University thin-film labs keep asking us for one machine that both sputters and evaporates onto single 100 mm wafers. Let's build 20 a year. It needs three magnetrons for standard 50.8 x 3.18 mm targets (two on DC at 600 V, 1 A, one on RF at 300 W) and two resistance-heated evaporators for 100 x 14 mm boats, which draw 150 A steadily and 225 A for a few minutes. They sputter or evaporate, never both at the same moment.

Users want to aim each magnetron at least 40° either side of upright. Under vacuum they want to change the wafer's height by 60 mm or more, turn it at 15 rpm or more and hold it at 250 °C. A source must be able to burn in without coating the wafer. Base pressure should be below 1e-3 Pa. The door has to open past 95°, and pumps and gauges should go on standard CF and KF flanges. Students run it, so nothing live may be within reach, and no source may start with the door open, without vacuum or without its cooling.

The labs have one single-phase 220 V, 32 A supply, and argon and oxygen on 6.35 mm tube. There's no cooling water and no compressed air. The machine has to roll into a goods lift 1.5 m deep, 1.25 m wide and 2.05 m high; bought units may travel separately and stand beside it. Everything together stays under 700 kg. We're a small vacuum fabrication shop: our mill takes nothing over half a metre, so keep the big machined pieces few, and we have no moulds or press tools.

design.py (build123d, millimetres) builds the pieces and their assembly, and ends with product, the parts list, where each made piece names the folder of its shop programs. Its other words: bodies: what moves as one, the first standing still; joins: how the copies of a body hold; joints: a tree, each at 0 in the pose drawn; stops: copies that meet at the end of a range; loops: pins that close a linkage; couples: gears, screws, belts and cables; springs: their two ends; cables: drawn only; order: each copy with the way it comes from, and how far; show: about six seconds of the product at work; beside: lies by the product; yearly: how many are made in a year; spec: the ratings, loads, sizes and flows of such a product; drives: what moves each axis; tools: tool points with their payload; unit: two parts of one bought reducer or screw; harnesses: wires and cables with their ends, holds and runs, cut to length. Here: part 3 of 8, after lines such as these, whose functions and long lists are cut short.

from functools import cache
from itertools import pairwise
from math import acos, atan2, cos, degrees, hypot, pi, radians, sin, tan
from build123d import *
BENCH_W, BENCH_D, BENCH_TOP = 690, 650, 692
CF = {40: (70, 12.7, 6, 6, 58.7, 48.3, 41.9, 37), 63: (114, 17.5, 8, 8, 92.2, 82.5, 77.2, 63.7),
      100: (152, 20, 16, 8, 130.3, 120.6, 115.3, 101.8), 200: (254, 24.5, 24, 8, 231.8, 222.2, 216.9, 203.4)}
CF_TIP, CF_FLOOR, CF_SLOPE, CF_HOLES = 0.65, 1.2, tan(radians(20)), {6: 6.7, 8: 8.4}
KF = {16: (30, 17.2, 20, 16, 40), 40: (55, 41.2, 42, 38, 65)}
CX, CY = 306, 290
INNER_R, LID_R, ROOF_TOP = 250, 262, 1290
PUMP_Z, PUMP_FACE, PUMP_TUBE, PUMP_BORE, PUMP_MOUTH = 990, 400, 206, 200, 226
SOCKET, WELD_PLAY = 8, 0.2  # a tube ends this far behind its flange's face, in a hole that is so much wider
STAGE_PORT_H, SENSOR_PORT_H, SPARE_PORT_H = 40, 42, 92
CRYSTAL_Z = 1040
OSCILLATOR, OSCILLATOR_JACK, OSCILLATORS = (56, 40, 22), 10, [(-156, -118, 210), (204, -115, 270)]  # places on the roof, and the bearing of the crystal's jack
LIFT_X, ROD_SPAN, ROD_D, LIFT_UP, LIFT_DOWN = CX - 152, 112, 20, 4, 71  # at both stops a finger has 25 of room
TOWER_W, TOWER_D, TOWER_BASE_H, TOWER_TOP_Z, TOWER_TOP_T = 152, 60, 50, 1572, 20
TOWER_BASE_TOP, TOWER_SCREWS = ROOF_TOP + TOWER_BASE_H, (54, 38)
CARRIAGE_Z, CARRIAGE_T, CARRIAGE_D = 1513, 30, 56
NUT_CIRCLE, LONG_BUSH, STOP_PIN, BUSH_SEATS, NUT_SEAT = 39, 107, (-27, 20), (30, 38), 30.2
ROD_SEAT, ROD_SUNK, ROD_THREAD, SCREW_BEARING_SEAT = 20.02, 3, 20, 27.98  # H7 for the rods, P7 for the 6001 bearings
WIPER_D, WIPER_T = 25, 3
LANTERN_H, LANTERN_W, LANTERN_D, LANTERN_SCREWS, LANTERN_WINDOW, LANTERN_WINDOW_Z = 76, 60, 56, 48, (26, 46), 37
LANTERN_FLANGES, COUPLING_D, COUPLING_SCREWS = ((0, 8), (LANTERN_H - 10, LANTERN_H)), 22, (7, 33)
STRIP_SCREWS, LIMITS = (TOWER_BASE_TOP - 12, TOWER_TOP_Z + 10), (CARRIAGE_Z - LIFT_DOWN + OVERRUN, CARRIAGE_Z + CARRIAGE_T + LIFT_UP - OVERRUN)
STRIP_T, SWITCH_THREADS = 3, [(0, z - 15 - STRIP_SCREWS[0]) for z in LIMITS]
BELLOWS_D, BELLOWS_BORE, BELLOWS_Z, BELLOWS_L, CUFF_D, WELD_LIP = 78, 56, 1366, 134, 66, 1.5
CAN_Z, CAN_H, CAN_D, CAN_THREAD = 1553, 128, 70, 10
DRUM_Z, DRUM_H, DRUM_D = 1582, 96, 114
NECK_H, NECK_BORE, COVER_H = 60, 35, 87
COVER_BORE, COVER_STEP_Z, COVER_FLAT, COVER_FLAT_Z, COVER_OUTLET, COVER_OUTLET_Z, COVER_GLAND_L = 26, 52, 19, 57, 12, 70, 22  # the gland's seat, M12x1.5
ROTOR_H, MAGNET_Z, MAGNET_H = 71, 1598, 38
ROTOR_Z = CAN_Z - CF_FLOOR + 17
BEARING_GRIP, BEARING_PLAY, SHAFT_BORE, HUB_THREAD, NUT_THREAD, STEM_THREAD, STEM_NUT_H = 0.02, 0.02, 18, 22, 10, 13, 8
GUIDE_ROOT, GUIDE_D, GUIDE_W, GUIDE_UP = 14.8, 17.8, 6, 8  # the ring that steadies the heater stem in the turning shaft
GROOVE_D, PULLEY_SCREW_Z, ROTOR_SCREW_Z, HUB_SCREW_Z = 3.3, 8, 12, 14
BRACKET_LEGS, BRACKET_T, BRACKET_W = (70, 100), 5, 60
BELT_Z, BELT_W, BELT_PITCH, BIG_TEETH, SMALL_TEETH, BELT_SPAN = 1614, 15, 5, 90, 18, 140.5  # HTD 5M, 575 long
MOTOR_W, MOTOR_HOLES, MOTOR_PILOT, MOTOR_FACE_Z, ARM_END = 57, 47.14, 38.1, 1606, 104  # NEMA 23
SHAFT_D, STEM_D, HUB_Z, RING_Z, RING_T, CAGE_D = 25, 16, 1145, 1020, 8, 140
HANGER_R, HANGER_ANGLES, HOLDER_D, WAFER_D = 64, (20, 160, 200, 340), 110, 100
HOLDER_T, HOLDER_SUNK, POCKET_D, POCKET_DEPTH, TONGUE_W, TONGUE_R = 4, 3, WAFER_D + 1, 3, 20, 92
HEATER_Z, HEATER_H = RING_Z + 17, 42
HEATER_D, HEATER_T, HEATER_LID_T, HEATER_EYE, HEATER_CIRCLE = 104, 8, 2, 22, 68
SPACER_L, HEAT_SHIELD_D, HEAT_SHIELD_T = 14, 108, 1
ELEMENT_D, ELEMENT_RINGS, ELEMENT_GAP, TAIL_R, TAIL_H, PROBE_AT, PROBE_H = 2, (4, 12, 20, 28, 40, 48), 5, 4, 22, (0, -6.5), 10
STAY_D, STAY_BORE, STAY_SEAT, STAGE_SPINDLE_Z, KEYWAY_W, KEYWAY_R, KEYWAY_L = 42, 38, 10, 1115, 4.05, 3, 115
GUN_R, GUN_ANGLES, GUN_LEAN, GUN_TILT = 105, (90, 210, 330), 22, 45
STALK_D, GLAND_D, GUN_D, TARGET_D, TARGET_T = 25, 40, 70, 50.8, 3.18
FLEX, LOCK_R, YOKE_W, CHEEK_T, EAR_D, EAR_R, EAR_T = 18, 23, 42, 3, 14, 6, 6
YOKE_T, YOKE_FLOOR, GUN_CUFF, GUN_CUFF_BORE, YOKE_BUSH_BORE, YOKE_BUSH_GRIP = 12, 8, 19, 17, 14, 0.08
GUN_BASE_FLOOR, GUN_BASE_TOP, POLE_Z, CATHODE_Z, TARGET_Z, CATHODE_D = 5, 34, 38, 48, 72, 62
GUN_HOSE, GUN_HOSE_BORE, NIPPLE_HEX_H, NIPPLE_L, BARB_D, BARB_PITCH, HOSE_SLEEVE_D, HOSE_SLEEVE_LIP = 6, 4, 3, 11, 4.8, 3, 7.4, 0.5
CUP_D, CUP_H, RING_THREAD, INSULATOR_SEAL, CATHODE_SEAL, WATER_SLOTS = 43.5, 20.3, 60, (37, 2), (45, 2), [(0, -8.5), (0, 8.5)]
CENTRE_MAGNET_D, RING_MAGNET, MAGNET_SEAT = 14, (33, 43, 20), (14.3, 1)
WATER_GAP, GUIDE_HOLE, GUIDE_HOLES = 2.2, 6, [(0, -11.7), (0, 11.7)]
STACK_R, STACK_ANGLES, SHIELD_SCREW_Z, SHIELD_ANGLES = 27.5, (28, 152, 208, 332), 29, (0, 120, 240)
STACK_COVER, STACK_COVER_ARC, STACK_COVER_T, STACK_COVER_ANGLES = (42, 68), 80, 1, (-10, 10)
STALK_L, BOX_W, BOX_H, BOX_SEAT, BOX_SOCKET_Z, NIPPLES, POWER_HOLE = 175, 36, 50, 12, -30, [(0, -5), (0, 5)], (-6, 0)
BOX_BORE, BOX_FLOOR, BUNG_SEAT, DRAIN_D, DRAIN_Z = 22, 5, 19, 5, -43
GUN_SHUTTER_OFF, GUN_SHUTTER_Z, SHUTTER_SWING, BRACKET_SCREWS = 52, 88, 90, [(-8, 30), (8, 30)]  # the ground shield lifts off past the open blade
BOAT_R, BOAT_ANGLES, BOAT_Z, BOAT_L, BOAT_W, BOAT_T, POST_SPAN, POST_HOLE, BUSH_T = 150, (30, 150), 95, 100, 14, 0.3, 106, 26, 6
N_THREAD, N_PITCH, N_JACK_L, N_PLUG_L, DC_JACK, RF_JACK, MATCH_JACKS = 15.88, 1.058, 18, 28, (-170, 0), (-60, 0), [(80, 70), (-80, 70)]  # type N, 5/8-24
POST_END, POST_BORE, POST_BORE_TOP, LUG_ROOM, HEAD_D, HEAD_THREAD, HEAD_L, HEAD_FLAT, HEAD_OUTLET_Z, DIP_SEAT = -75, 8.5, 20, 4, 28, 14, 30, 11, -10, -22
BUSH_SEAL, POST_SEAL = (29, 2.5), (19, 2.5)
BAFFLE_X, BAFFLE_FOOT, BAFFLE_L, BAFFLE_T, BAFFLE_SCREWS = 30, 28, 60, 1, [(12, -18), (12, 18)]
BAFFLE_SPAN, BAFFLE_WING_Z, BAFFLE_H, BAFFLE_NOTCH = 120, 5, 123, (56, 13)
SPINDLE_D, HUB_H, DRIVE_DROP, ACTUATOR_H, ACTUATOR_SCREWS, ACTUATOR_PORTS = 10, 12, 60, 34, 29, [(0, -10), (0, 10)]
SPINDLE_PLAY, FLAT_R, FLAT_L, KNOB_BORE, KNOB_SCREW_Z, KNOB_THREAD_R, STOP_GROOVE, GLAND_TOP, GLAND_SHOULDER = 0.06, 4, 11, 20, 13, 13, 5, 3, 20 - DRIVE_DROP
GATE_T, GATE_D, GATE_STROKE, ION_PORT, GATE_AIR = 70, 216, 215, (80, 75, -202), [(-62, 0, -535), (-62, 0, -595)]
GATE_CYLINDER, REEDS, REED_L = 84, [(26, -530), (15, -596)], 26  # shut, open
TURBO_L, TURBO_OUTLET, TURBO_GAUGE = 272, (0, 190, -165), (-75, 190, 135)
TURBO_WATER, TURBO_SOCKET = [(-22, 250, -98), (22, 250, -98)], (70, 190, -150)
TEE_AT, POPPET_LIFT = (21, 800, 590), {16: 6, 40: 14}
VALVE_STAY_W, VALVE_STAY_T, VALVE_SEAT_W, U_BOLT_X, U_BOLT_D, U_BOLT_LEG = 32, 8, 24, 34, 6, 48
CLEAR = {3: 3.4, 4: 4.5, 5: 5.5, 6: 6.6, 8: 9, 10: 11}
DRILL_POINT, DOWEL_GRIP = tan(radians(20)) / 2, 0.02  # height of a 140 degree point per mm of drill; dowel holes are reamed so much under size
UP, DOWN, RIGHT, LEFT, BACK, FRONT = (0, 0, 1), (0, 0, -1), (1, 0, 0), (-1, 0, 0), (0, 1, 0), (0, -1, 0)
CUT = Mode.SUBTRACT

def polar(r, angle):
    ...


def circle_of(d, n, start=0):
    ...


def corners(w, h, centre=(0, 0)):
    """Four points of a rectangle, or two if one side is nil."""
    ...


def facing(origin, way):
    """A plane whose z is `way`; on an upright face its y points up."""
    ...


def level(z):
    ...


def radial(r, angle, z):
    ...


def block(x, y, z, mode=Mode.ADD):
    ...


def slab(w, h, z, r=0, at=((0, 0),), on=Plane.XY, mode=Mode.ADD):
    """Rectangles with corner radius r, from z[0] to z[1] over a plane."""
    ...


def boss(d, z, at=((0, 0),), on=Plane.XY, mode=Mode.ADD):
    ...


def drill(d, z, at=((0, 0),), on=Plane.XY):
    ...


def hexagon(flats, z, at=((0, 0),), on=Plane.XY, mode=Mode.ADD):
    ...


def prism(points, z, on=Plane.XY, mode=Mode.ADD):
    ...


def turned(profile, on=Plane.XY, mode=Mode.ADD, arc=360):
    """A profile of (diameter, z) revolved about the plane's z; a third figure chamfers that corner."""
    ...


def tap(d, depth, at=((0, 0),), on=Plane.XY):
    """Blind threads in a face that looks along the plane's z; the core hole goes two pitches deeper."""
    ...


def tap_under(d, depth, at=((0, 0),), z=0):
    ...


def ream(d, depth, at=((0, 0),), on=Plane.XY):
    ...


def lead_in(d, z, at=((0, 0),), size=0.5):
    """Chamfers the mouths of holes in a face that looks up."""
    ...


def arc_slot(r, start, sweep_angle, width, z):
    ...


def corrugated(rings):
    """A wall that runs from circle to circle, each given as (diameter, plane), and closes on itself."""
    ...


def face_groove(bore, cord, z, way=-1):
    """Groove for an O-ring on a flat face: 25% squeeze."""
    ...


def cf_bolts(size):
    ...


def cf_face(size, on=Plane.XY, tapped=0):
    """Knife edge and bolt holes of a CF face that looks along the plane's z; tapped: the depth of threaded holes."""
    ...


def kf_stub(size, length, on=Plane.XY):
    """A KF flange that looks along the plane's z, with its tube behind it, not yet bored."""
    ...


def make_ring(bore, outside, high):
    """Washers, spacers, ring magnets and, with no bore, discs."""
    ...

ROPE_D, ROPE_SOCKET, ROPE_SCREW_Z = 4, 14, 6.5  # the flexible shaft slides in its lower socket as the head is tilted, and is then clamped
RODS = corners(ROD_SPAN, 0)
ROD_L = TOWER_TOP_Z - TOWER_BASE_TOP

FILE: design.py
def make_guide_rod():
    """Screwed into the base by its M12 end; both ends sit in bored seats."""
    foot, tip, top = -ROD_SUNK, -ROD_SUNK - ROD_THREAD, ROD_L + ROD_SUNK
    with BuildPart() as rod:
        turned([(0, tip), (12, tip, 1.2), (12, foot - 3.5), (9.4, foot - 3.5), (9.4, foot), (ROD_D, foot, 0.5), (ROD_D, top, 0.5), (0, top)])
        tap(8, 15, on=level(top))
    return rod.part


def make_lift_top():
    top = TOWER_TOP_T
    with BuildPart() as plate:
        slab(TOWER_W, TOWER_D, (0, top))
        chamfer(plate.edges().filter_by(Axis.Z), 3)
        drill(ROD_SEAT, (0, ROD_SUNK), RODS)
        drill(CLEAR[8], (0, top), RODS)
        drill(14, (top - 9, top), RODS)
        drill(23, (0, top))
        drill(SCREW_BEARING_SEAT, (top - 8, top))
        lead_in(SCREW_BEARING_SEAT, top)
        tap(4, 10, corners(LANTERN_SCREWS, LANTERN_SCREWS), level(top))
        tap(4, 9, [(0, STRIP_SCREWS[1] - TOWER_TOP_Z)], Plane.XZ.offset(TOWER_D / 2))
    return plate.part


def make_carriage():
    through, reach = (0, CARRIAGE_T), CX - LIFT_X
    with BuildPart() as carriage:
        block((-TOWER_W / 2, reach), (-CARRIAGE_D / 2, CARRIAGE_D / 2), through)
        chamfer(carriage.edges().filter_by(Axis.Z).group_by(Axis.X)[0], 3)
        drill(CF[63][0], through, [(reach, 0)])
        for seat, rod in zip(BUSH_SEATS, RODS):
            drill(seat, through, [rod])
            lead_in(seat, CARRIAGE_T, [rod])
        drill(NUT_SEAT, through)
        tap_under(4, 10, circle_of(NUT_CIRCLE, 4, 45))
        ream(6 - DOWEL_GRIP, 10, [STOP_PIN], level(CARRIAGE_T))
    return carriage.part


def make_guide_bush(outside, length):
    """Pressed into the carriage, 0.04 tight, with a groove for an oiled felt wiper near each end."""
    seat, bore = outside + 0.04, ROD_D + 0.06
    relieved = [(seat, 2 - CARRIAGE_T), (outside - 0.4, -CARRIAGE_T), (outside - 0.4, -length, 0.5)] if length > CARRIAGE_T else [(seat, 2 - length), (seat - 1, -length)]
    with BuildPart() as bush:
        turned([(bore, 4, 0.5), (outside + 6, 4, 0.5), (outside + 6, 0), (seat, 0), *relieved, (bore, -length, 0.5)])
        for z in wiper_seats(length):
            drill(WIPER_D, (z, z + WIPER_T))
    return bush.part


def wiper_seats(length):
    return -7, 5 - length


def make_stop_sleeve():
    return make_ring(ROD_D + 0.1, 24, CARRIAGE_Z + CARRIAGE_T - LONG_BUSH - LIFT_DOWN - TOWER_BASE_TOP)


def make_lead_screw():
    seat = ROD_L + TOWER_TOP_T - 8
    with BuildPart() as screw:
        turned([(0, -8), (12, -8), (12, 0), (16, 0), (16, 4), (20, 4), (20, ROD_L - 4), (16, ROD_L - 4), (16, seat), (12, seat), (12, seat + 18), (10, seat + 18), (10, seat + 42), (0, seat + 42)])
        block((-5, -4.5), (-5, 5), (seat + 24, seat + 42), CUT)
    return screw.part


def make_lead_nut():
    with BuildPart() as nut:
        turned([(20.1, -8), (48, -8), (48, 0), (30, 0), (30, CARRIAGE_T), (20.1, CARRIAGE_T)])
        drill(CLEAR[4], (-8, 0), circle_of(NUT_CIRCLE, 4, 45))
        nipple = radial(23, 90, -4)  # for the grease gun
        hexagon(7, (0, 4), on=nipple)
        turned([(0, 4), (4.5, 4), (4.5, 7), (6.5, 8), (5, 11), (0, 11)], nipple)
    return nut.part


def make_lantern():
    holes = corners(LANTERN_SCREWS, LANTERN_SCREWS)
    with BuildPart() as lantern:
        boss(LANTERN_D, (0, LANTERN_H))
        for z in LANTERN_FLANGES:
            slab(LANTERN_W, LANTERN_W, z, 4)
        drill(24, LANTERN_FLANGES[0])
        drill(40, (LANTERN_FLANGES[0][1], LANTERN_H))
        lead_in(40, LANTERN_H)
        slab(*LANTERN_WINDOW, (-30, 30), 5, [(0, LANTERN_WINDOW_Z)], Plane.XZ, CUT)
        drill(CLEAR[4], LANTERN_FLANGES[0], holes)
        drill(4, LANTERN_FLANGES[1], holes)
    return lantern.part


def make_lift_coupling():
    with BuildPart() as coupling:
        turned([(10, 0, 0.3), (COUPLING_D, 0, 0.5), (COUPLING_D, 40, 0.5), (10, 40, 0.3)])
        drill(4, (-COUPLING_D / 2, 0), [(0, z) for z in COUPLING_SCREWS], Plane.YZ)
    return coupling.part


def stepper_body(z):
    """NEMA 23 stack with cut corners."""
    a, b = MOTOR_W / 2, MOTOR_W / 2 - 9
    prism([(a, b), (b, a), (-b, a), (-a, b), (-a, -b), (-b, -a), (b, -a), (a, -b)], z)


def make_lift_gearbox():
    with BuildPart() as gearbox:
        slab(LANTERN_W, LANTERN_W, (0, 10), 4)
        boss(39.9, (-2, 0))
        boss(54, (10, 48))
        drill(10.1, (-2, 20))
        drill(CLEAR[4], (0, 10), corners(LANTERN_SCREWS, LANTERN_SCREWS))
    return gearbox.part


def make_lift_motor():
    with BuildPart() as motor:
        slab(MOTOR_W, MOTOR_W, (0, 5), 4)
        stepper_body((5, 44))
    return motor.part


def make_switch_strip():
    through = (0, STRIP_T)
    with BuildPart() as strip:
        block((-12, 12), (-10, STRIP_SCREWS[1] - STRIP_SCREWS[0] + 10), through)
        drill(CLEAR[4], through, [(0, z - STRIP_SCREWS[0]) for z in STRIP_SCREWS])
        drill(10, through, [(0, z - STRIP_SCREWS[0]) for z in LIMITS])
        drill(3, through, SWITCH_THREADS)
    return strip.part


# ---------------------------------------------------------------- rotary drive
def make_bellows_foot():
    """Knife face at z = 0; it stands upside down on the stage port."""
    outside, thick = CF[63][:2]
    high = BELLOWS_Z - ROOF_TOP - STAGE_PORT_H
    with BuildPart() as foot:
        turned([(BELLOWS_BORE, 0), (outside, 0, 0.5), (outside, -thick, 0.5), (CUFF_D, -thick), (CUFF_D, WELD_LIP - high), (BELLOWS_D, WELD_LIP - high),
                (BELLOWS_D, -high), (BELLOWS_BORE, -high)])
        cf_face(63)
    return foot.part


def make_stage_bellows():
    # The envelope of its welded diaphragms
    return make_ring(BELLOWS_BORE, BELLOWS_D, BELLOWS_L)


def make_bellows_head():
    outside, under, cuff = CF[63][0], CARRIAGE_Z - CAN_Z, BELLOWS_Z + BELLOWS_L - CAN_Z
    with BuildPart() as head:
        turned([(BELLOWS_BORE, 0), (outside, 0, 0.5), (outside, under), (CUFF_D, under), (CUFF_D, cuff + WELD_LIP), (BELLOWS_D, cuff + WELD_LIP), (BELLOWS_D, cuff),
                (STAY_D + WELD_PLAY, cuff), (STAY_D + WELD_PLAY, cuff + STAY_SEAT), (BELLOWS_BORE, cuff + STAY_SEAT)])
        cf_face(63, tapped=18)
    return head.part


ARM_SCREWS, FLANGE_SCREWS = corners(22, 0, (0, CARRIAGE_T / 2)), corners(0, 16)


def make_motor_arm():
    with BuildPart() as arm:
        block((0, ARM_END), (-20, 20), (0, CARRIAGE_T))
        drill(CF[63][0], (0, CARRIAGE_T))
        tap(5, 14, ARM_SCREWS, Plane.YZ.offset(ARM_END))
    return arm.part


def make_motor_bracket():
    """An angle bar about the motor's axis, its face at z = 0; slots tension the belt."""
    back, t = ARM_END - BELT_SPAN, BRACKET_T
    tip, foot = back + BRACKET_LEGS[0], t - BRACKET_LEGS[1]
    with BuildPart() as bracket:
        prism([(back, foot), (back + t, foot), (back + t, 0), (tip, 0), (tip, t), (back, t)], (-BRACKET_W / 2, BRACKET_W / 2), Plane.XZ)
        with BuildSketch():
            SlotCenterToCenter(3, MOTOR_PILOT + 0.4)
            with Locations(*corners(MOTOR_HOLES, MOTOR_HOLES)):
                SlotCenterToCenter(3, CLEAR[4])
        extrude(amount=t, mode=CUT)
        drill(CLEAR[5], (back, back + t), [(y, z + CARRIAGE_Z - MOTOR_FACE_Z) for y, z in ARM_SCREWS], Plane.YZ)
    return bracket.part


def pulley_d(teeth):
    """HTD 5M: the tips lie 0.57 inside the pitch line."""
    return teeth * BELT_PITCH / pi - 1.14


def pulley_grooves(teeth):
    return circle_of(pulley_d(teeth) - 1, teeth)


def make_pulley(teeth, bore, threads=()):
    with BuildPart() as pulley:
        with BuildSketch():
            Circle(pulley_d(teeth) / 2)
            with Locations(*pulley_grooves(teeth)):
                Circle(GROOVE_D / 2, mode=CUT)
        extrude(amount=BELT_W + 1)
        boss(round(pulley_d(teeth) + 5), (-2, 0))
        drill(bore, (-2, BELT_W + 1))
        drill(4, (-pulley_d(teeth) / 2, 0), [(0, PULLEY_SCREW_Z)], Plane.YZ)
        if threads:
            tap(3, 7.5, threads, level(BELT_W + 1))
    return pulley.part


def make_pulley_flange():
    """Screwed on the motor's pulley once the belt is on."""
    through = (0, 1)
    with BuildPart() as flange:
        boss(round(pulley_d(SMALL_TEETH) + 5), through)
        drill(CLEAR[8], through)
        drill(CLEAR[3], through, FLANGE_SCREWS)
    return flange.part


def make_stage_motor():
    with BuildPart() as motor:
        slab(MOTOR_W, MOTOR_W, (-6, 0), 4)
        stepper_body((-46, -6))
        boss(MOTOR_PILOT, (0, 1.6))
        drill(8.1, (-20, 1.6))
        drill(4, (-8, 0), corners(MOTOR_HOLES, MOTOR_HOLES))
    return motor.part


def make_belt():
    # Its teeth are left off
    big, small = pulley_d(BIG_TEETH) / 2, pulley_d(SMALL_TEETH) / 2
    leave = degrees(acos((big - small) / BELT_SPAN))
    with BuildPart() as belt:
        with BuildSketch():
            for over, mode in ((2, Mode.ADD), (0, CUT)):
                (ax, ay), (bx, by) = polar(big + over, leave), polar(small + over, leave)
                with BuildLine():
                    ThreePointArc((ax, ay), (-big - over, 0), (ax, -ay))
                    Line((ax, -ay), (BELT_SPAN + bx, -by))
                    ThreePointArc((BELT_SPAN + bx, -by), (BELT_SPAN + small + over, 0), (BELT_SPAN + bx, by))
                    Line((BELT_SPAN + bx, by), (ax, ay))
                make_face(mode=mode)
        extrude(amount=BELT_W)
    return belt.part


CAN_BORE_TOP, DRUM_PULLEY_BORE = ROTOR_Z + ROTOR_H + 17.2 - CAN_Z, DRUM_D + 0.15


def make_drive_can():
    """The vacuum wall between the two magnet rings: CF63 below, CF40 above. The standing rings of all four bearings slide on by hand."""
    (outside, thick), seat, d, bore = CF[63][:2], DRUM_Z - CAN_Z, CAN_D - BEARING_PLAY, 62 + BEARING_PLAY
    with BuildPart() as can:
        turned([(bore, CF_FLOOR + 1), (bore + 1, CF_FLOOR), (bore + 1, 0), (outside, 0, 0.5), (outside, thick, 0.5), (75, thick), (75, seat), (d, seat), (d, seat + 12), (65, seat + 12), (65, seat + 58), (d, seat + 58),
                (d, CAN_H, 0.7), (STEM_D, CAN_H), (STEM_D, CAN_H - STEM_THREAD), (44, CAN_H - STEM_THREAD), (44, CAN_BORE_TOP), (bore, CAN_BORE_TOP)])
        cf_face(63, facing((0, 0, 0), DOWN))
        cf_face(40, level(CAN_H), tapped=11)
    return can.part


def make_magnet_drum():
    seat = 90 - BEARING_GRIP
    with BuildPart() as drum:
        turned([(seat, 0, 0.5), (DRUM_D, 0, 1.5), (DRUM_D, DRUM_H, 1.5), (seat, DRUM_H, 0.5), (seat, DRUM_H - 15), (86, DRUM_H - 15),
                (86, MAGNET_Z - DRUM_Z), (83, MAGNET_Z - DRUM_Z), (83, 10), (seat, 10)])
    return drum.part


def make_magnet_rotor():
    seat, bore = MAGNET_Z - ROTOR_Z, SHAFT_D + 0.03
    with BuildPart() as rotor:
        turned([(bore, 0, 0.5), (34, 0), (34, 3), (48, 3, 0.5), (48, seat - 4), (56, seat - 4), (56, seat), (48, seat), (48, ROTOR_H - 3, 0.5), (34, ROTOR_H - 3), (34, ROTOR_H), (bore, ROTOR_H, 0.5)])
        drill(4, (-24, 0), [(0, ROTOR_SCREW_Z)], Plane.YZ)
    return rotor.part


SHAFT_L = ROTOR_Z + ROTOR_H + 26 - HUB_Z


def make_stage_shaft():
    """M25x1.5 at both ends."""
    collar = ROTOR_Z - 17 - HUB_Z
    with BuildPart() as shaft:
        turned([(SHAFT_BORE, 0), (SHAFT_D, 0, 1), (SHAFT_D, HUB_THREAD - 3), (22.8, HUB_THREAD - 3), (22.8, HUB_THREAD), (30, HUB_THREAD), (30, collar), (SHAFT_D, collar),
                (SHAFT_D, SHAFT_L, 1), (SHAFT_BORE, SHAFT_L)])
    return shaft.part


def make_lock_nut():
    with BuildPart() as nut:
        turned([(SHAFT_D, 0), (32, 0), (38, 2), (38, 9), (SHAFT_D, 9)])
        with PolarLocations(19, 4):
            Box(4, 5, 18, mode=CUT)
    return nut.part


def make_lock_ring():
    with BuildPart() as ring:  # M70x1
        turned([(CAN_D, 0), (76, 0), (76, 1), (86, 1), (86, 6), (CAN_D, 6)])
        drill(3, (3, 6), corners(79, 0))
    return ring.part


def make_neck():
    outside, thick = CF[40][:2]
    with BuildPart() as neck:
        turned([(NECK_BORE, 0), (outside, 0, 0.5), (outside, thick), (43, thick), (43, NECK_H - thick), (outside, NECK_H - thick), (outside, NECK_H, 0.5), (NECK_BORE, NECK_H)])
        cf_face(40, facing((0, 0, 0), DOWN))
        cf_face(40, level(NECK_H), tapped=thick)
    return neck.part


COVER_SCREWS = corners(CF[40][4], 0)


def cf40_lid():
    """A CF40 flange that lies face down on z = 0."""
    boss(CF[40][0], (0, CF[40][1]))
    cf_face(40, facing((0, 0, 0), DOWN))


def make_heater_feedthrough():
    with BuildPart() as feedthrough:
        cf40_lid()
        boss(7, (CF[40][1], 30), circle_of(18, 4))
        boss(2.4, (-15, 48), circle_of(18, 4))
        drill(3, (4, CF[40][1]), COVER_SCREWS)
    return feedthrough.part


def make_terminal_cover():
    with BuildPart() as cover:
        turned([(40, 0), (72, 0), (72, 10, 0.5), (48, 10), (42, COVER_H, 1), (0, COVER_H), (0, COVER_H - 4), (COVER_BORE, COVER_H - 4), (COVER_BORE, COVER_STEP_Z),
                (36, COVER_STEP_Z), (36, 40), (40, 40)])
        drill(10.5, (0, 10), cf_bolts(40))
        drill(CLEAR[3], (0, 10), COVER_SCREWS)
        block((-20, 20), (COVER_FLAT, 30), (COVER_FLAT_Z, COVER_H), CUT)
        drill(COVER_OUTLET, (0, COVER_FLAT), on=radial(0, 90, COVER_OUTLET_Z))
    return cover.part


def make_cover_gland():
    """Its cap nut closes a clamping cage on the heater cable's jacket."""
    with BuildPart() as gland:
        turned([(0, -6), (COVER_OUTLET, -6), (COVER_OUTLET, 5.5), (14.6, 5.5), (14.6, COVER_GLAND_L, 2), (0, COVER_GLAND_L)])
        hexagon(15, (0, 3.5))
        hexagon(15, (7, 16))
        drill(6, (-6, COVER_GLAND_L))
        drill(8, (-6, 8))
    return gland.part


# ---------------------------------------------------------------- stage
HANGERS, HEATER_SCREWS = [polar(HANGER_R, a) for a in HANGER_ANGLES], circle_of(HEATER_CIRCLE, 3, 90)
HANGER_L, STEM_Z = HUB_Z - RING_Z - RING_T, HEATER_Z + HEATER_H - 3
STEM_L, STEM_END, HEAT_SHIELD_Z = CAN_Z + CAN_H + STEM_NUT_H - STEM_Z, STEM_THREAD + STEM_NUT_H + 3, HEATER_Z + HEATER_T + HEATER_LID_T + SPACER_L


def make_stage_hub():
    with BuildPart() as hub:
        turned([(SHAFT_D, 0), (CAGE_D, 0), (CAGE_D, 6), (40, 6), (40, 22), (SHAFT_D, 22)])
        drill(28, (0, 6), circle_of(80, 6, 30))
        drill(CLEAR[4], (0, 6), HANGERS)
        drill(4, (-20, 0), [(0, HUB_SCREW_Z)], Plane.YZ)
    return hub.part


def make_hanger():
    with BuildPart() as hanger:
        turned([(0, -7), (4, -7, 0.4), (4, -1.5), (3, -1.5), (3, 0), (7, 0), (7, HANGER_L), (0, HANGER_L)])
        tap(4, 9, on=level(HANGER_L))
    return hanger.part


def make_stage_ring():
    """The holder drops into its seat down a lead-in, with its tongue in the notch."""
    seat = RING_T - HOLDER_SUNK
    with BuildPart() as ring:
        turned([(HOLDER_D, 0), (CAGE_D, 0), (CAGE_D, RING_T), (HOLDER_D + 0.6, RING_T, 1.5), (HOLDER_D + 0.6, seat), (HOLDER_D - 6, seat), (HOLDER_D - 6, 3)])
        block((-TONGUE_W / 2 - 1, TONGUE_W / 2 + 1), (-CAGE_D, 0), (seat, RING_T), CUT)
        drill(4, (0, RING_T), HANGERS)
    return ring.part


def make_wafer_holder():
    """It is carried by its tongue."""
    with BuildPart() as holder:  # wafer pocket 100
        boss(HOLDER_D, (0, HOLDER_T))
        slab(TONGUE_W, TONGUE_R, (0, HOLDER_T), 5, [(0, -TONGUE_R / 2)])
        drill(WAFER_D - 4, (0, HOLDER_T))
        drill(POCKET_D, (HOLDER_T - POCKET_DEPTH, HOLDER_T))
    return holder.part


def make_wafer():
    with BuildPart() as wafer:  # SEMI M1, flat 32.5
        boss(WAFER_D, (0, 0.525))
        block((-20, 20), (-51, -47.3), (0, 1), CUT)
    return wafer.part


def make_heater_stem():
    low = HUB_Z + GUIDE_UP - STEM_Z
    high = low + GUIDE_W + 0.2
    with BuildPart() as stem:  # M16x1 at both ends, each with a jam nut
        turned([(11, 0), (STEM_D, 0, 0.7), (STEM_D, low), (GUIDE_ROOT, low), (GUIDE_ROOT, high), (STEM_D, high), (STEM_D, STEM_L, 0.7), (11, STEM_L)])
    return stem.part


def make_guide_ring():
    with BuildPart() as ring:
        turned([(GUIDE_ROOT, 0), (GUIDE_D, 0, 0.5), (GUIDE_D, GUIDE_W, 0.5), (GUIDE_ROOT, GUIDE_W)])
        block((0, GUIDE_D), (-0.5, 0.5), (0, GUIDE_W), CUT)
    return ring.part

def make_heater_can():
    with BuildPart() as can:
        turned([(112, 0), (116, 0), (116, HEATER_H), (28, HEATER_H), (28, HEATER_H + 10), (STEM_D, HEATER_H + 10), (STEM_D, HEATER_H - 3), (112, HEATER_H - 3)])
        drill(CLEAR[4], (HEATER_H - 3, HEATER_H), HEATER_SCREWS)
    return can.part


# In the right half of the plate the element turns from ring to ring at these bearings; the left half mirrors it
ELEMENT_TURNS = [(-1) ** k * degrees(acos((outer - inner + ELEMENT_GAP) / (outer + inner))) for k, (inner, outer) in enumerate(pairwise(ELEMENT_RINGS))]
ELEMENT_START = Vector(*polar(ELEMENT_RINGS[0], ELEMENT_TURNS[0]))
TAIL = ELEMENT_START + polar(TAIL_R + 0.5, ELEMENT_TURNS[0] - 90)


def element_meander():
    for (inner, outer), (turn, next_turn) in zip(pairwise(ELEMENT_RINGS), pairwise([*ELEMENT_TURNS, -90])):
        CenterArc(polar((inner + outer) / 2, turn), (outer - inner) / 2, turn + 180, -180 if turn > 0 else 180)
        CenterArc((0, 0), outer, turn, next_turn - turn)
    mirror(about=Plane.YZ)


def element_groove():
    with BuildLine() as track:
        Line(TAIL, ELEMENT_START)
        element_meander()
    return track.wire()


def make_heater_plate():
    groove = Face(element_groove().offset_2d(ELEMENT_D / 2))
    with BuildPart() as plate:
        turned([(0, 0), (HEATER_D, 0, 0.5), (HEATER_D, HEATER_T), (0, HEATER_T)])
        with BuildSketch(level(HEATER_T)):
            add(groove)
        extrude(amount=ELEMENT_D, dir=DOWN, mode=CUT)
        drill(4, (0, HEATER_T), [*HEATER_SCREWS, PROBE_AT])
    return plate.part


def make_heating_element():
    """Sheathed wire, brazed into the plate's groove; both cold ends stand up near the middle, to above the heat shield."""
    with BuildPart() as element:
        with BuildLine() as path:
            FilletPolyline(TAIL + (0, 0, TAIL_H), TAIL, ELEMENT_START, radius=TAIL_R)
            element_meander()
        with BuildSketch(Plane(TAIL + (0, 0, TAIL_H))):
            Circle(ELEMENT_D / 2 - 0.01)
        sweep(path=path.wire())
    return element.part


def make_thermocouple():
    with BuildPart() as probe:
        turned([(0, -6), (4, -6, 0.4), (4, 0), (3, 0), (3, PROBE_H), (0, PROBE_H)])
        hexagon(6, (0, 4))
    return probe.part


def make_heater_disc(d, thick):
    """The lid that shuts the element in its groove, and the radiation shield over it."""
    with BuildPart() as disc:
        boss(d, (0, thick))
        drill(HEATER_EYE, (0, thick))
        drill(CLEAR[4], (0, thick), HEATER_SCREWS)
    return disc.part


def make_thickness_sensor():
    """Quartz crystal head on its two water tubes, with a CF40 flange and a BNC jack; it hangs high enough to see its boat over the guns."""
    head = CRYSTAL_Z + 16 - ROOF_TOP - SENSOR_PORT_H
    with BuildPart() as sensor:
        cf40_lid()
        boss(5, (head, 82), corners(24, 0))
        boss(9, (68, 86), corners(24, 0))
        boss(10, (CF[40][1], 42), [(0, -9)])
        boss(32, (head - 16, head))
        drill(8, (head - 16, head - 14))
    return sensor.part


def make_crystal_oscillator():
    """A BNC jack in each end: the crystal's toward +x, the monitor's toward -x."""
    long, wide, high = OSCILLATOR
    with BuildPart() as oscillator:
        slab(long, wide, (0, high), 2)
        boss(10, (-long / 2 - OSCILLATOR_JACK, long / 2 + OSCILLATOR_JACK), [(0, high / 2)], Plane.YZ)
    return oscillator.part


# ---------------------------------------------------------------- magnetron gun
STACK_SCREWS, STACK_COVER_SCREWS = [polar(STACK_R, a) for a in STACK_ANGLES], [polar(STACK_R, side + a) for side in (0, 180) for a in STACK_COVER_ANGLES]
GLAND_END, GLAND_THREAD, COLLAR_D, COLLAR_H, PINCH, SLIT, SLIT_Z, THRUST_RING_L, THRUST_LIP = -48, 16, 46, 22, (-17.5, 16), 1.5, 8.5, 6.3, 1.5


def make_gun_gland():
    """z = 0 is the chamber's floor: a split collar above it, an O-ring gland with M40x1.5 below."""
    bore, r = STALK_D + 0.06, COLLAR_D / 2
    with BuildPart() as gland:
        turned([(bore, COLLAR_H, 0.5), (COLLAR_D, COLLAR_H, 0.5), (COLLAR_D, 0), (GLAND_D, 0), (GLAND_D, GLAND_END, 1), (29.8, GLAND_END, 1), (29.8, GLAND_END + 10), (bore, GLAND_END + 10)])
        block((-r, 0), (-SLIT / 2, SLIT / 2), (SLIT_Z, COLLAR_H), CUT)
        block((-r, 0), (-r, r), (SLIT_Z, SLIT_Z + SLIT), CUT)
        drill(4, (-r, 0), [PINCH], Plane.XZ)
        drill(CLEAR[4], (0, 7), [PINCH], Plane.XZ)
        drill(8, (7, r), [PINCH], Plane.XZ)
    return gland.part


def make_gland_nut():
    with BuildPart() as nut:
        turned([(STALK_D + 1, -4), (48, -4, 1), (48, 14, 1), (GLAND_D, 14), (GLAND_D, 3), (GLAND_D + 0.5, 3), (GLAND_D + 0.5, 0), (STALK_D + 1, 0)])
    return nut.part


def make_thrust_ring():
    """The nut draws its lip against the gland's end, which sets the room for the O-ring."""
    bore = STALK_D + 0.2
    with BuildPart() as ring:
        turned([(bore, -THRUST_LIP), (35, -THRUST_LIP), (35, 0), (29.6, 0), (29.6, THRUST_RING_L, 0.3), (bore, THRUST_RING_L)])
    return ring.part


def make_gun_stalk():
    return make_ring(STALK_D - 4, STALK_D, STALK_L)


def make_gun_box():
    """On the stalk's foot: the power socket sits in its side, both water tubes leave through its bottom, and a leak runs out of the drain opposite the socket."""
    with BuildPart() as box:
        slab(BOX_W, BOX_W, (-BOX_H, 0), 4)
        drill(STALK_D + 0.1, (-BOX_SEAT, 0))
        drill(BOX_BORE, (BOX_FLOOR - BOX_H, 0))
        drill(BUNG_SEAT, (-BOX_H, 0))
        drill(DRAIN_D, (0, BOX_W / 2), [(0, DRAIN_Z)], Plane.YZ)
        drill(16, (-BOX_W / 2, 0), [(0, BOX_SOCKET_Z)], Plane.YZ)  # M16x1
        drill(4, (-BOX_W / 2, 0), [(0, -BOX_SEAT / 2)], Plane.YZ)
    return box.part


def make_bung(hole, wall, bore, bores):
    with BuildPart() as bung:
        turned([(0, -2), (hole + 4, -2, 1), (hole + 4, 0), (hole, 0), (hole, wall), (hole + 2, wall), (hole - 1, wall + 2), (0, wall + 2)])
        drill(bore, (-2, wall + 2), bores)
    return bung.part


def make_gun_socket():
    with BuildPart() as socket:
        turned([(0, -12), (3, -12), (3, -6), (16, -6), (16, 0), (N_THREAD, 0), (N_THREAD, N_JACK_L), (8.1, N_JACK_L), (8.1, 9), (3, 9), (3, N_JACK_L), (0, N_JACK_L)])
        hexagon(19, (0, 3))
    return socket.part


def make_n_plug():
    """z = 0 is the mouth of its jack."""
    with BuildPart() as plug:
        turned([(0, 0), (N_THREAD, 0), (N_THREAD, -8), (20, -8, 1), (20, 10, 1), (16, 10), (16, 17), (12, 17), (12, N_PLUG_L), (0, N_PLUG_L)])
    return plug.part


def make_water_nipple():
    first, second = NIPPLE_L - 2 * BARB_PITCH, NIPPLE_L - BARB_PITCH
    with BuildPart() as nipple:
        hexagon(7, (0, NIPPLE_HEX_H))
        turned([(0, -4), (5, -4), (5, 0), (GUN_HOSE_BORE, 0), (GUN_HOSE_BORE, first), (BARB_D, first), (GUN_HOSE_BORE, second), (BARB_D, second), (GUN_HOSE_BORE - 0.2, NIPPLE_L), (0, NIPPLE_L)])
        drill(3, (-4, NIPPLE_L))
    return nipple.part


def make_hose_sleeve():
    """As crimped: it squeezes the hose on the barbs, and its lip grips the nipple's neck."""
    lip = NIPPLE_HEX_H + HOSE_SLEEVE_LIP
    with BuildPart() as sleeve:
        turned([(GUN_HOSE_BORE, NIPPLE_HEX_H), (HOSE_SLEEVE_D, NIPPLE_HEX_H, 0.3), (HOSE_SLEEVE_D, NIPPLE_L, 0.3), (GUN_HOSE, NIPPLE_L), (GUN_HOSE, lip), (GUN_HOSE_BORE, lip)])
    return sleeve.part


def make_gun_yoke():
    """About the pivot."""
    with BuildPart() as yoke:
        slab(28, YOKE_W, (-FLEX - YOKE_T, -FLEX), 4)
        for way in (FRONT, BACK):
            side = facing(Vector(way) * YOKE_W / 2, way)
            slab(EAR_D, FLEX, (-EAR_T, 0), at=[(0, -FLEX / 2)], on=side)
            slab(EAR_D, EAR_D, (-EAR_T, 0), EAR_R, on=side)
            drill(5, (-EAR_T, 0), on=side)
            tap(5, 6.5, [(0, -LOCK_R)], side)
        drill(GUN_CUFF, (-FLEX - YOKE_T, -FLEX))
        drill(STALK_D, (-FLEX - YOKE_T, -FLEX - YOKE_FLOOR))
    return yoke.part


def make_yoke_bush():
    """Keeps the water tubes and the power lead off the steel as the head tilts; it is pressed into the bellows' cuff through the stalk after welding."""
    d, collar = GUN_CUFF_BORE + YOKE_BUSH_GRIP, STALK_D - 5
    with BuildPart() as bush:
        turned([(YOKE_BUSH_BORE, -3, 1.5), (collar, -3), (collar, 0), (d, 0), (d, YOKE_FLOOR, 0.3), (YOKE_BUSH_BORE, YOKE_FLOOR, 0.4)])
    return bush.part


def make_gun_bellows():
    """Twelve folds, as bent by the head's lean."""
    hinge = Pos(FLEX / tan(radians(GUN_LEAN / 2)), 0, -FLEX)
    planes = [Plane(hinge * Rot(Y=GUN_LEAN * k / 24) * Pos(X=-hinge.position.X)) for k in range(25)]
    folds = [(26 if k % 2 else GUN_CUFF, plane) for k, plane in enumerate(planes)]
    with BuildPart() as bellows:
        corrugated(folds + [(d - 1, plane) for d, plane in reversed(folds)])
    return bellows.part


def make_bellows_cuff(length):
    """The bellows comes with one on each end. They pass through yoke and base, and are welded on the open far sides before the stalk goes on."""
    return make_ring(GUN_CUFF_BORE, GUN_CUFF - 0.04, length)


def make_pivot_screw():
    with BuildPart() as screw:
        turned([(0, 4), (10, 4, 0.5), (10, 0.2), (6, 0.2), (6, -CHEEK_T), (5, -CHEEK_T), (5, -CHEEK_T - 5, 0.5), (0, -CHEEK_T - 5)])
        hexagon(3, (1.5, 4), mode=CUT)
    return screw.part


def make_gun_cheek():
    """Side link; the ends of its arc slot limit the tilt."""
    with BuildPart() as cheek:
        with BuildSketch():
            with BuildLine():
                Polyline(polar(LOCK_R + 7, -25), (11, 4), (11, FLEX), (-11, FLEX), (-11, 4), polar(LOCK_R + 7, 205))
                CenterArc((0, 0), LOCK_R + 7, 205, 130)
            make_face()
            Circle(3.1, mode=CUT)
        extrude(amount=CHEEK_T)
        arc_slot(LOCK_R, 270.4 - GUN_TILT, 2 * GUN_TILT - 0.8, 5.3, (0, CHEEK_T))
    return cheek.part


def make_gun_base():
    with BuildPart() as base:
        turned([(GUN_CUFF, FLEX), (GUN_D, FLEX), (GUN_D, 24), (GUN_D - 3.1, 24), (GUN_D - 3.1, GUN_BASE_TOP, 0.5), (33, GUN_BASE_TOP), (33, FLEX + GUN_BASE_FLOOR), (GUN_CUFF, FLEX + GUN_BASE_FLOOR)])
        face_groove(*INSULATOR_SEAL, GUN_BASE_TOP)
        drill(5.1, (FLEX, GUN_BASE_TOP), STACK_SCREWS)
        drill(8.6, (FLEX, FLEX + 7), STACK_SCREWS)
        tap_under(3, 6.5, BRACKET_SCREWS + STACK_COVER_SCREWS, FLEX)
        for angle in SHIELD_ANGLES:
            tap(3, 7.5, on=radial(GUN_D / 2, angle, SHIELD_SCREW_Z))
    return base.part


def make_stack_bush():
    with BuildPart() as bush:
        turned([(6, -7), (8.4, -7), (8.4, 0), (5, 0), (5, 9), (3.1, 9), (3.1, -2), (6, -2)])
    return bush.part


def make_stack_cover():
    """Earthed plate 2 under the live heads of two stack screws, a gap in which no plasma burns."""
    inner, outer = STACK_COVER
    with BuildPart() as cover:
        turned([(inner, 0), (outer, 0), (outer, -STACK_COVER_T), (inner, -STACK_COVER_T)], Plane.XY.rotated((0, 0, -STACK_COVER_ARC / 2)), arc=STACK_COVER_ARC)
        drill(CLEAR[3], (-STACK_COVER_T, 0), STACK_COVER_SCREWS[:2])
    return cover.part


def make_gun_insulator():
    with BuildPart() as insulator:
        turned([(32, GUN_BASE_TOP), (CATHODE_D, GUN_BASE_TOP), (CATHODE_D, POLE_Z), (32, POLE_Z)])
        drill(CLEAR[3], (GUN_BASE_TOP, POLE_Z), STACK_SCREWS)
    return insulator.part


def make_pole_plate():
    """A seat keeps the centre magnet from jumping to the ring, and two slots lead the water out from under it; the power lead is soldered into the blind hole."""
    with BuildPart() as plate:
        boss(CATHODE_D, (POLE_Z, CATHODE_Z))
        face_groove(*INSULATOR_SEAL, POLE_Z, 1)
        drill(CLEAR[3], (POLE_Z, CATHODE_Z), STACK_SCREWS)
        drill(5, (POLE_Z, CATHODE_Z), NIPPLES)
        slab(7, 14, (CATHODE_Z - 3, CATHODE_Z), 3, WATER_SLOTS, mode=CUT)
        drill(MAGNET_SEAT[0], (CATHODE_Z - MAGNET_SEAT[1], CATHODE_Z))
        drill(2.5, (POLE_Z, POLE_Z + 5), [POWER_HOLE])
    return plate.part


def make_flow_guide():
    """Fills the cup between the magnets: all the water rises in one hole, sweeps the copper under the target, and takes the air down the other."""
    through = (0, CUP_H - WATER_GAP)
    with BuildPart() as guide:
        boss(RING_MAGNET[0] - 0.2, through)
        drill(CENTRE_MAGNET_D - 0.1, through)
        drill(GUIDE_HOLE, through, GUIDE_HOLES)
    return guide.part


def make_cathode():
    """Copper cup over the magnets, full of water; M60x1 for the target ring."""
    with BuildPart() as cathode:
        turned([(CUP_D, CATHODE_Z), (CATHODE_D, CATHODE_Z), (CATHODE_D, TARGET_Z - 12), (58.4, TARGET_Z - 12), (58.4, TARGET_Z - 10), (RING_THREAD, TARGET_Z - 10), (RING_THREAD, TARGET_Z, 0.7),
                (0, TARGET_Z), (0, CATHODE_Z + CUP_H), (CUP_D, CATHODE_Z + CUP_H)])
        face_groove(*CATHODE_SEAL, CATHODE_Z, 1)
        tap_under(3, 6.5, STACK_SCREWS, CATHODE_Z)
    return cathode.part


def make_target_ring():
    with BuildPart() as ring:  # gun seat for a 50.8 target
        turned([(RING_THREAD, -9), (63, -9), (63, TARGET_T + 1.5), (49, TARGET_T + 1.5), (47, TARGET_T + 0.5), (47, TARGET_T), (TARGET_D + 0.5, TARGET_T), (TARGET_D + 0.5, 0.5),
                (RING_THREAD + 0.4, 0.5), (RING_THREAD + 0.4, -1.5), (RING_THREAD, -1.5)])
    return ring.part


def make_ground_shield():
    lip = TARGET_Z + 6.7
    with BuildPart() as shield:
        turned([(GUN_D - 3, 24), (GUN_D, 24), (GUN_D, lip + 0.5), (GUN_D - 2, lip + 1.5), (50, lip + 1.5), (50, lip), (GUN_D - 3, lip)])
        for angle in SHIELD_ANGLES:
            drill(CLEAR[3], (-3, 0), on=radial(GUN_D / 2, angle, SHIELD_SCREW_Z))
    return shield.part


def make_shutter_bracket():
    post, root, tip = [(0, GUN_SHUTTER_OFF)], BRACKET_SCREWS[0][1] - 4, GUN_SHUTTER_OFF + 9
    with BuildPart() as bracket:
        slab(24, tip - root, (FLEX - 5, FLEX), 3, [(0, (root + tip) / 2)])
        drill(12, (FLEX - 5, FLEX), post)
        drill(CLEAR[3], (FLEX - 5, FLEX), BRACKET_SCREWS)
    return bracket.part


def make_shutter_sleeve():
    return make_ring(6.1, 12, GUN_SHUTTER_Z - HUB_H - FLEX + 4.8)


def make_shutter_rod():
    """Its socket takes the flexible shaft."""
    with BuildPart() as rod:
        turned([(0, 2), (10, 2, 0.5), (10, FLEX - 5.1), (6, FLEX - 5.1), (6, GUN_SHUTTER_Z), (0, GUN_SHUTTER_Z)])
        ream(ROPE_D, 7, on=facing((0, 0, 2), DOWN))
        drill(3, (-5, 0), [(0, ROPE_SCREW_Z)], Plane.YZ)
        block((-3, -2.5), (-3, 3), (GUN_SHUTTER_Z - FLAT_L, GUN_SHUTTER_Z), CUT)
    return rod.part


# ---------------------------------------------------------------- evaporators
def make_boat_post():
    """z = 0 is the chamber's floor; M16 below it, a blind bore for the water, and on top a channel that lines up boat and jaw."""
    with BuildPart() as post:
        turned([(POST_BORE, POST_END), (16, POST_END, 1), (16, BUSH_T), (30, BUSH_T), (30, BUSH_T + 8, 0.5), (22, BUSH_T + 8), (22, BOAT_Z + 2), (0, BOAT_Z + 2),
                (0, POST_BORE_TOP + DRILL_POINT * POST_BORE), (POST_BORE, POST_BORE_TOP)])
        slab(BOAT_W + 0.2, 22, (BOAT_Z, BOAT_Z + 2), mode=CUT)
        tap(5, 11, on=level(BOAT_Z))
    return post.part


def make_water_head():
    """z = 0 is the post's end. Water comes in from below, rises in the dip tube, returns round it and leaves by the side; both ports are M10x1."""
    with BuildPart() as head:
        turned([(16, HEAD_THREAD), (HEAD_D, HEAD_THREAD, 1), (HEAD_D, -HEAD_L, 1), (10, -HEAD_L), (10, 6 - HEAD_L), (9, 6 - HEAD_L), (9, DIP_SEAT), (5.1, DIP_SEAT), (5.1, DIP_SEAT + 6),
                (POST_BORE + 1, DIP_SEAT + 6), (POST_BORE + 1, -1.5), (13, -1.5), (13, 0), (16.4, 0), (16.4, 3.5), (16, 3.5)])
        outlet = radial(HEAD_FLAT, 90, HEAD_OUTLET_Z)
        drill(17, (0, HEAD_D), on=outlet)
        drill(10, (-5.5, 0), on=outlet)
        drill(9, (-HEAD_FLAT + 1, 0), on=outlet)
    return head.part


def make_dip_tube():
    return make_ring(4, 5, POST_BORE_TOP - POST_END - DIP_SEAT - 6)


def make_post_bush(sealed):
    """The upper one has an O-ring in each face of its flange."""
    with BuildPart() as bush:
        turned([(16.1, -9.5), (25.4, -9.5, 0.5), (25.4, 0), (40, 0), (40, BUSH_T), (16.1, BUSH_T)])
        if sealed:
            face_groove(*BUSH_SEAL, 0, 1)
            face_groove(*POST_SEAL, BUSH_T)
    return bush.part


def make_boat_jaw():
    """It stands on its heel behind the stud, so that the nut presses its toe on the boat."""
    with BuildPart() as jaw:
        boss(22, (0, 6))
        slab(8, 22, (0, 2.5), at=corners(BOAT_W + 8, 0), mode=CUT)
        block((-11, 11), (-11, 6), (0, BOAT_T), CUT)
        drill(CLEAR[5], (0, 6))
    return jaw.part


def make_boat():
    with BuildPart() as boat:
        slab(BOAT_W, BOAT_L, (0, BOAT_T))
        slab(11, 40, (-3, 0), 5)
        slab(11 - 2 * BOAT_T, 40 - 2 * BOAT_T, (BOAT_T - 3, BOAT_T), 5 - BOAT_T, mode=CUT)
    return boat.part


def make_boat_shield():
    """One on each side of a boat rises to 3 under its shutter, and keeps the vapour off the guns' joints; the wafer sees the boat through the notch."""
    wall, (notch_w, notch_h) = (BAFFLE_X - BAFFLE_T, BAFFLE_X), BAFFLE_NOTCH
    with BuildPart() as shield:
        with BuildSketch(Plane.XZ):
            with Locations((0, BAFFLE_H)):
                RectangleRounded(2 * BAFFLE_X, 2 * BAFFLE_H, 2 * BAFFLE_T)
                RectangleRounded(2 * (BAFFLE_X - BAFFLE_T), 2 * (BAFFLE_H - BAFFLE_T), BAFFLE_T, mode=CUT)
            with Locations((BAFFLE_X, 0)):
                Rectangle(BAFFLE_FOOT, BAFFLE_H, align=(Align.MAX, Align.MIN), mode=Mode.INTERSECT)
        extrude(amount=BAFFLE_L / 2, both=True)
        block(wall, (-BAFFLE_SPAN / 2, BAFFLE_SPAN / 2), (BAFFLE_WING_Z, BAFFLE_H))
        block(wall, (-notch_w / 2, notch_w / 2), (BAFFLE_H - notch_h, BAFFLE_H), CUT)
        drill(CLEAR[4], (0, BAFFLE_T), BAFFLE_SCREWS)
    return shield.part


# ---------------------------------------------------------------- pumping line
def make_gate_valve():
    """About the middle of its bore, which runs along y; the cylinder hangs below."""
    gauge = facing(ION_PORT, BACK)
    with BuildPart() as valve:
        slab(250, 50, (-385, 128), 4)
        boss(CF[200][0], (-GATE_T / 2, GATE_T / 2), on=Plane.XZ)
        for z in (-160, -245, -320):
            slab(262, 72, (z - 3, z + 3), 3)
        for z in (-409, -396.5):  # bonnet and its cover
            slab(290, 80, (z, z + 11.5), 5)
        slab(286, 76, (-397.5, -396.5), 5)
        boss(13, (-415, -409), [(x, y) for x in (-130, -65, 65, 130) for y in (-29, 29)])
        boss(46, (-495, -409))
        slab(GATE_CYLINDER, GATE_CYLINDER, (-630, -495), 9)
        slab(4, 6, (-612, -514), at=corners(18, GATE_CYLINDER), mode=CUT)  # sensor grooves
        hexagon(10, (-495, -490), corners(GATE_CYLINDER - 20, GATE_CYLINDER - 20))
        for z in (-512, -614):
            slab(GATE_CYLINDER + 4, GATE_CYLINDER + 4, (z - 1, z + 1), 9)
        for port in GATE_AIR:
            boss(14, (-20, 0), on=facing(port, LEFT))
        boss(38, (-50, 0), on=gauge)
        boss(CF[40][0], (-CF[40][1], 0), on=gauge)
        slab(GATE_D + 6, 24.2, (-GATE_D / 2 - GATE_STROKE, GATE_D / 2), mode=CUT)
        drill(PUMP_BORE, (-GATE_T / 2, GATE_T / 2), on=Plane.XZ)
        drill(35, (-ION_PORT[1], 0), on=gauge)
        cf_face(40, gauge, tapped=CF[40][1])
        cf_face(200, facing((0, GATE_T / 2, 0), BACK), tapped=18)
        cf_face(200, facing((0, -GATE_T / 2, 0), FRONT), tapped=18)
    return valve.part


def make_gate_switch():
    """Reed switch on the gate's cylinder; its lead leaves toward -y."""
    with BuildPart() as switch:
        slab(8, REED_L, (0, 7), 1)
    return switch.part


def make_gate():
    with BuildPart() as gate:
        slab(GATE_D, GATE_D, (-12, 12), 90, on=Plane.XZ)
    return gate.part


def make_turbopump():
    """Inlet face at the origin, axis along +y."""
    axis = facing((0, 0, 0), BACK)
    outlet, gauge = facing(TURBO_OUTLET, DOWN), facing(TURBO_GAUGE, UP)
    with BuildPart() as pump:
        turned([(0, 0), (CF[200][0], 0), (CF[200][0], CF[200][1]), (210, CF[200][1]), (210, 76), (234, 82), (234, 150), (262, 150), (262, 226), (160, 226),
                (150, 244), (104, 250), (88, 262), (88, TURBO_L), (0, TURBO_L)], axis)
        hexagon(13, (226, 234), circle_of(236, 8, 22.5), axis)
        drill(7, (222, 226), circle_of(236, 8), axis)
        boss(7, (TURBO_L, TURBO_L + 2), circle_of(72, 3, 90), axis)
        for port in TURBO_WATER:
            boss(13, (-24, 0), on=facing(port, BACK))
        slab(40, 40, (-40, 0), 4, on=facing(TURBO_SOCKET, DOWN))
        kf_stub(40, 50, outlet)
        kf_stub(16, 50, gauge)
        drill(PUMP_BORE, (0, 212), on=axis)
        drill(20.1, (212, 240), on=axis)
        drill(KF[40][3], (-80, 0), on=outlet)
        drill(KF[16][3], (-90, 0), on=gauge)
        cf_face(200, facing((0, 0, 0), FRONT))
    return pump.part


def make_turbo_rotor():
    with BuildPart() as rotor:
        turned([(0, 24), (70, 24), (90, 34), (90, 130), (170, 130), (170, 165), (20, 165), (20, 240), (0, 240)])
        for z in (34, 64, 94):
            with BuildSketch(level(z)), PolarLocations(70, 16):
                Rectangle(54, 12)
            extrude(amount=6)
    return rotor.part


VALVE = {16: (36, 18, 68, 40, 36), 40: (58, 30, 112, 62, 56)}  # body diameter, from, to; cylinder side, length


def make_angle_valve(size):
    """Its axial port looks down from z = 0, its side port along +x."""
    (d, start, end, _, _), bore, reach = VALVE[size], KF[size][3], KF[size][4]
    axial, side = facing((0, 0, 0), DOWN), facing((reach, 0, reach), RIGHT)
    with BuildPart() as valve:
        boss(d, (start, end))
        kf_stub(size, start, axial)
        kf_stub(size, reach, side)
        drill(d - 6, (start + 4, end - 6))
        drill(8.1, (end - 6, end))
        drill(bore, (0, reach))
        drill(bore, (-reach, 0), on=side)
    return valve.part


def air_port(size):
    return facing((-VALVE[size][3] / 2 - 14, 0, VALVE[size][2] + 14), LEFT)


def make_valve_cylinder(size):
    _, _, start, side, length = VALVE[size]
    with BuildPart() as cylinder:
        slab(side, side, (start, start + length), 4)
        drill(8.1, (start, start + 10 + POPPET_LIFT[size]))
        drill(6, (start + length - 3, start + length), corners(side - 13, side - 13) + [(0, 0)])
        boss(11, (-14, 0), on=air_port(size))
    return cylinder.part


def make_poppet(size):
    d, start, end, _, _ = VALVE[size]
    with BuildPart() as poppet:
        boss(d - 14, (start + 4, start + 9))
        boss(8, (start + 9, end + 10))
    return poppet.part


def make_foreline_tee():
    bore, reach = KF[40][3:]
    ends = [facing(Vector(way) * reach, way) for way in (UP, DOWN, LEFT)]
    with BuildPart() as tee:
        for end in ends:
            kf_stub(40, reach, end)
        drill(bore, (-reach, reach))
        drill(bore - 1, (-reach, 0), on=ends[2])
    return tee.part


U_BOLT_R = (VALVE[40][0] + U_BOLT_D) / 2
U_BOLT_LEGS, U_BOLT_HOLES = corners(0, 2 * U_BOLT_R), corners(0, 2 * U_BOLT_R, (U_BOLT_X, 0))


def make_valve_stay():
    """From the bench's rear post under the backing valve, which carries the tee; about the tee's axis."""
    post, root, left, right, tip = BENCH_D - TEE_AT[1], VALVE_STAY_W / 2, U_BOLT_X - VALVE_SEAT_W / 2, U_BOLT_X + VALVE_SEAT_W / 2, U_BOLT_R + VALVE_SEAT_W / 2
    with BuildPart() as stay:
        prism([(-root, post), (root, post), (root, post + 50), (right, post + 80), (right, tip), (left, tip), (left, -tip), (-root, post + 60)], (-VALVE_STAY_T, 0))
        drill(CLEAR[U_BOLT_D], (-VALVE_STAY_T, 0), U_BOLT_HOLES)
    return stay.part
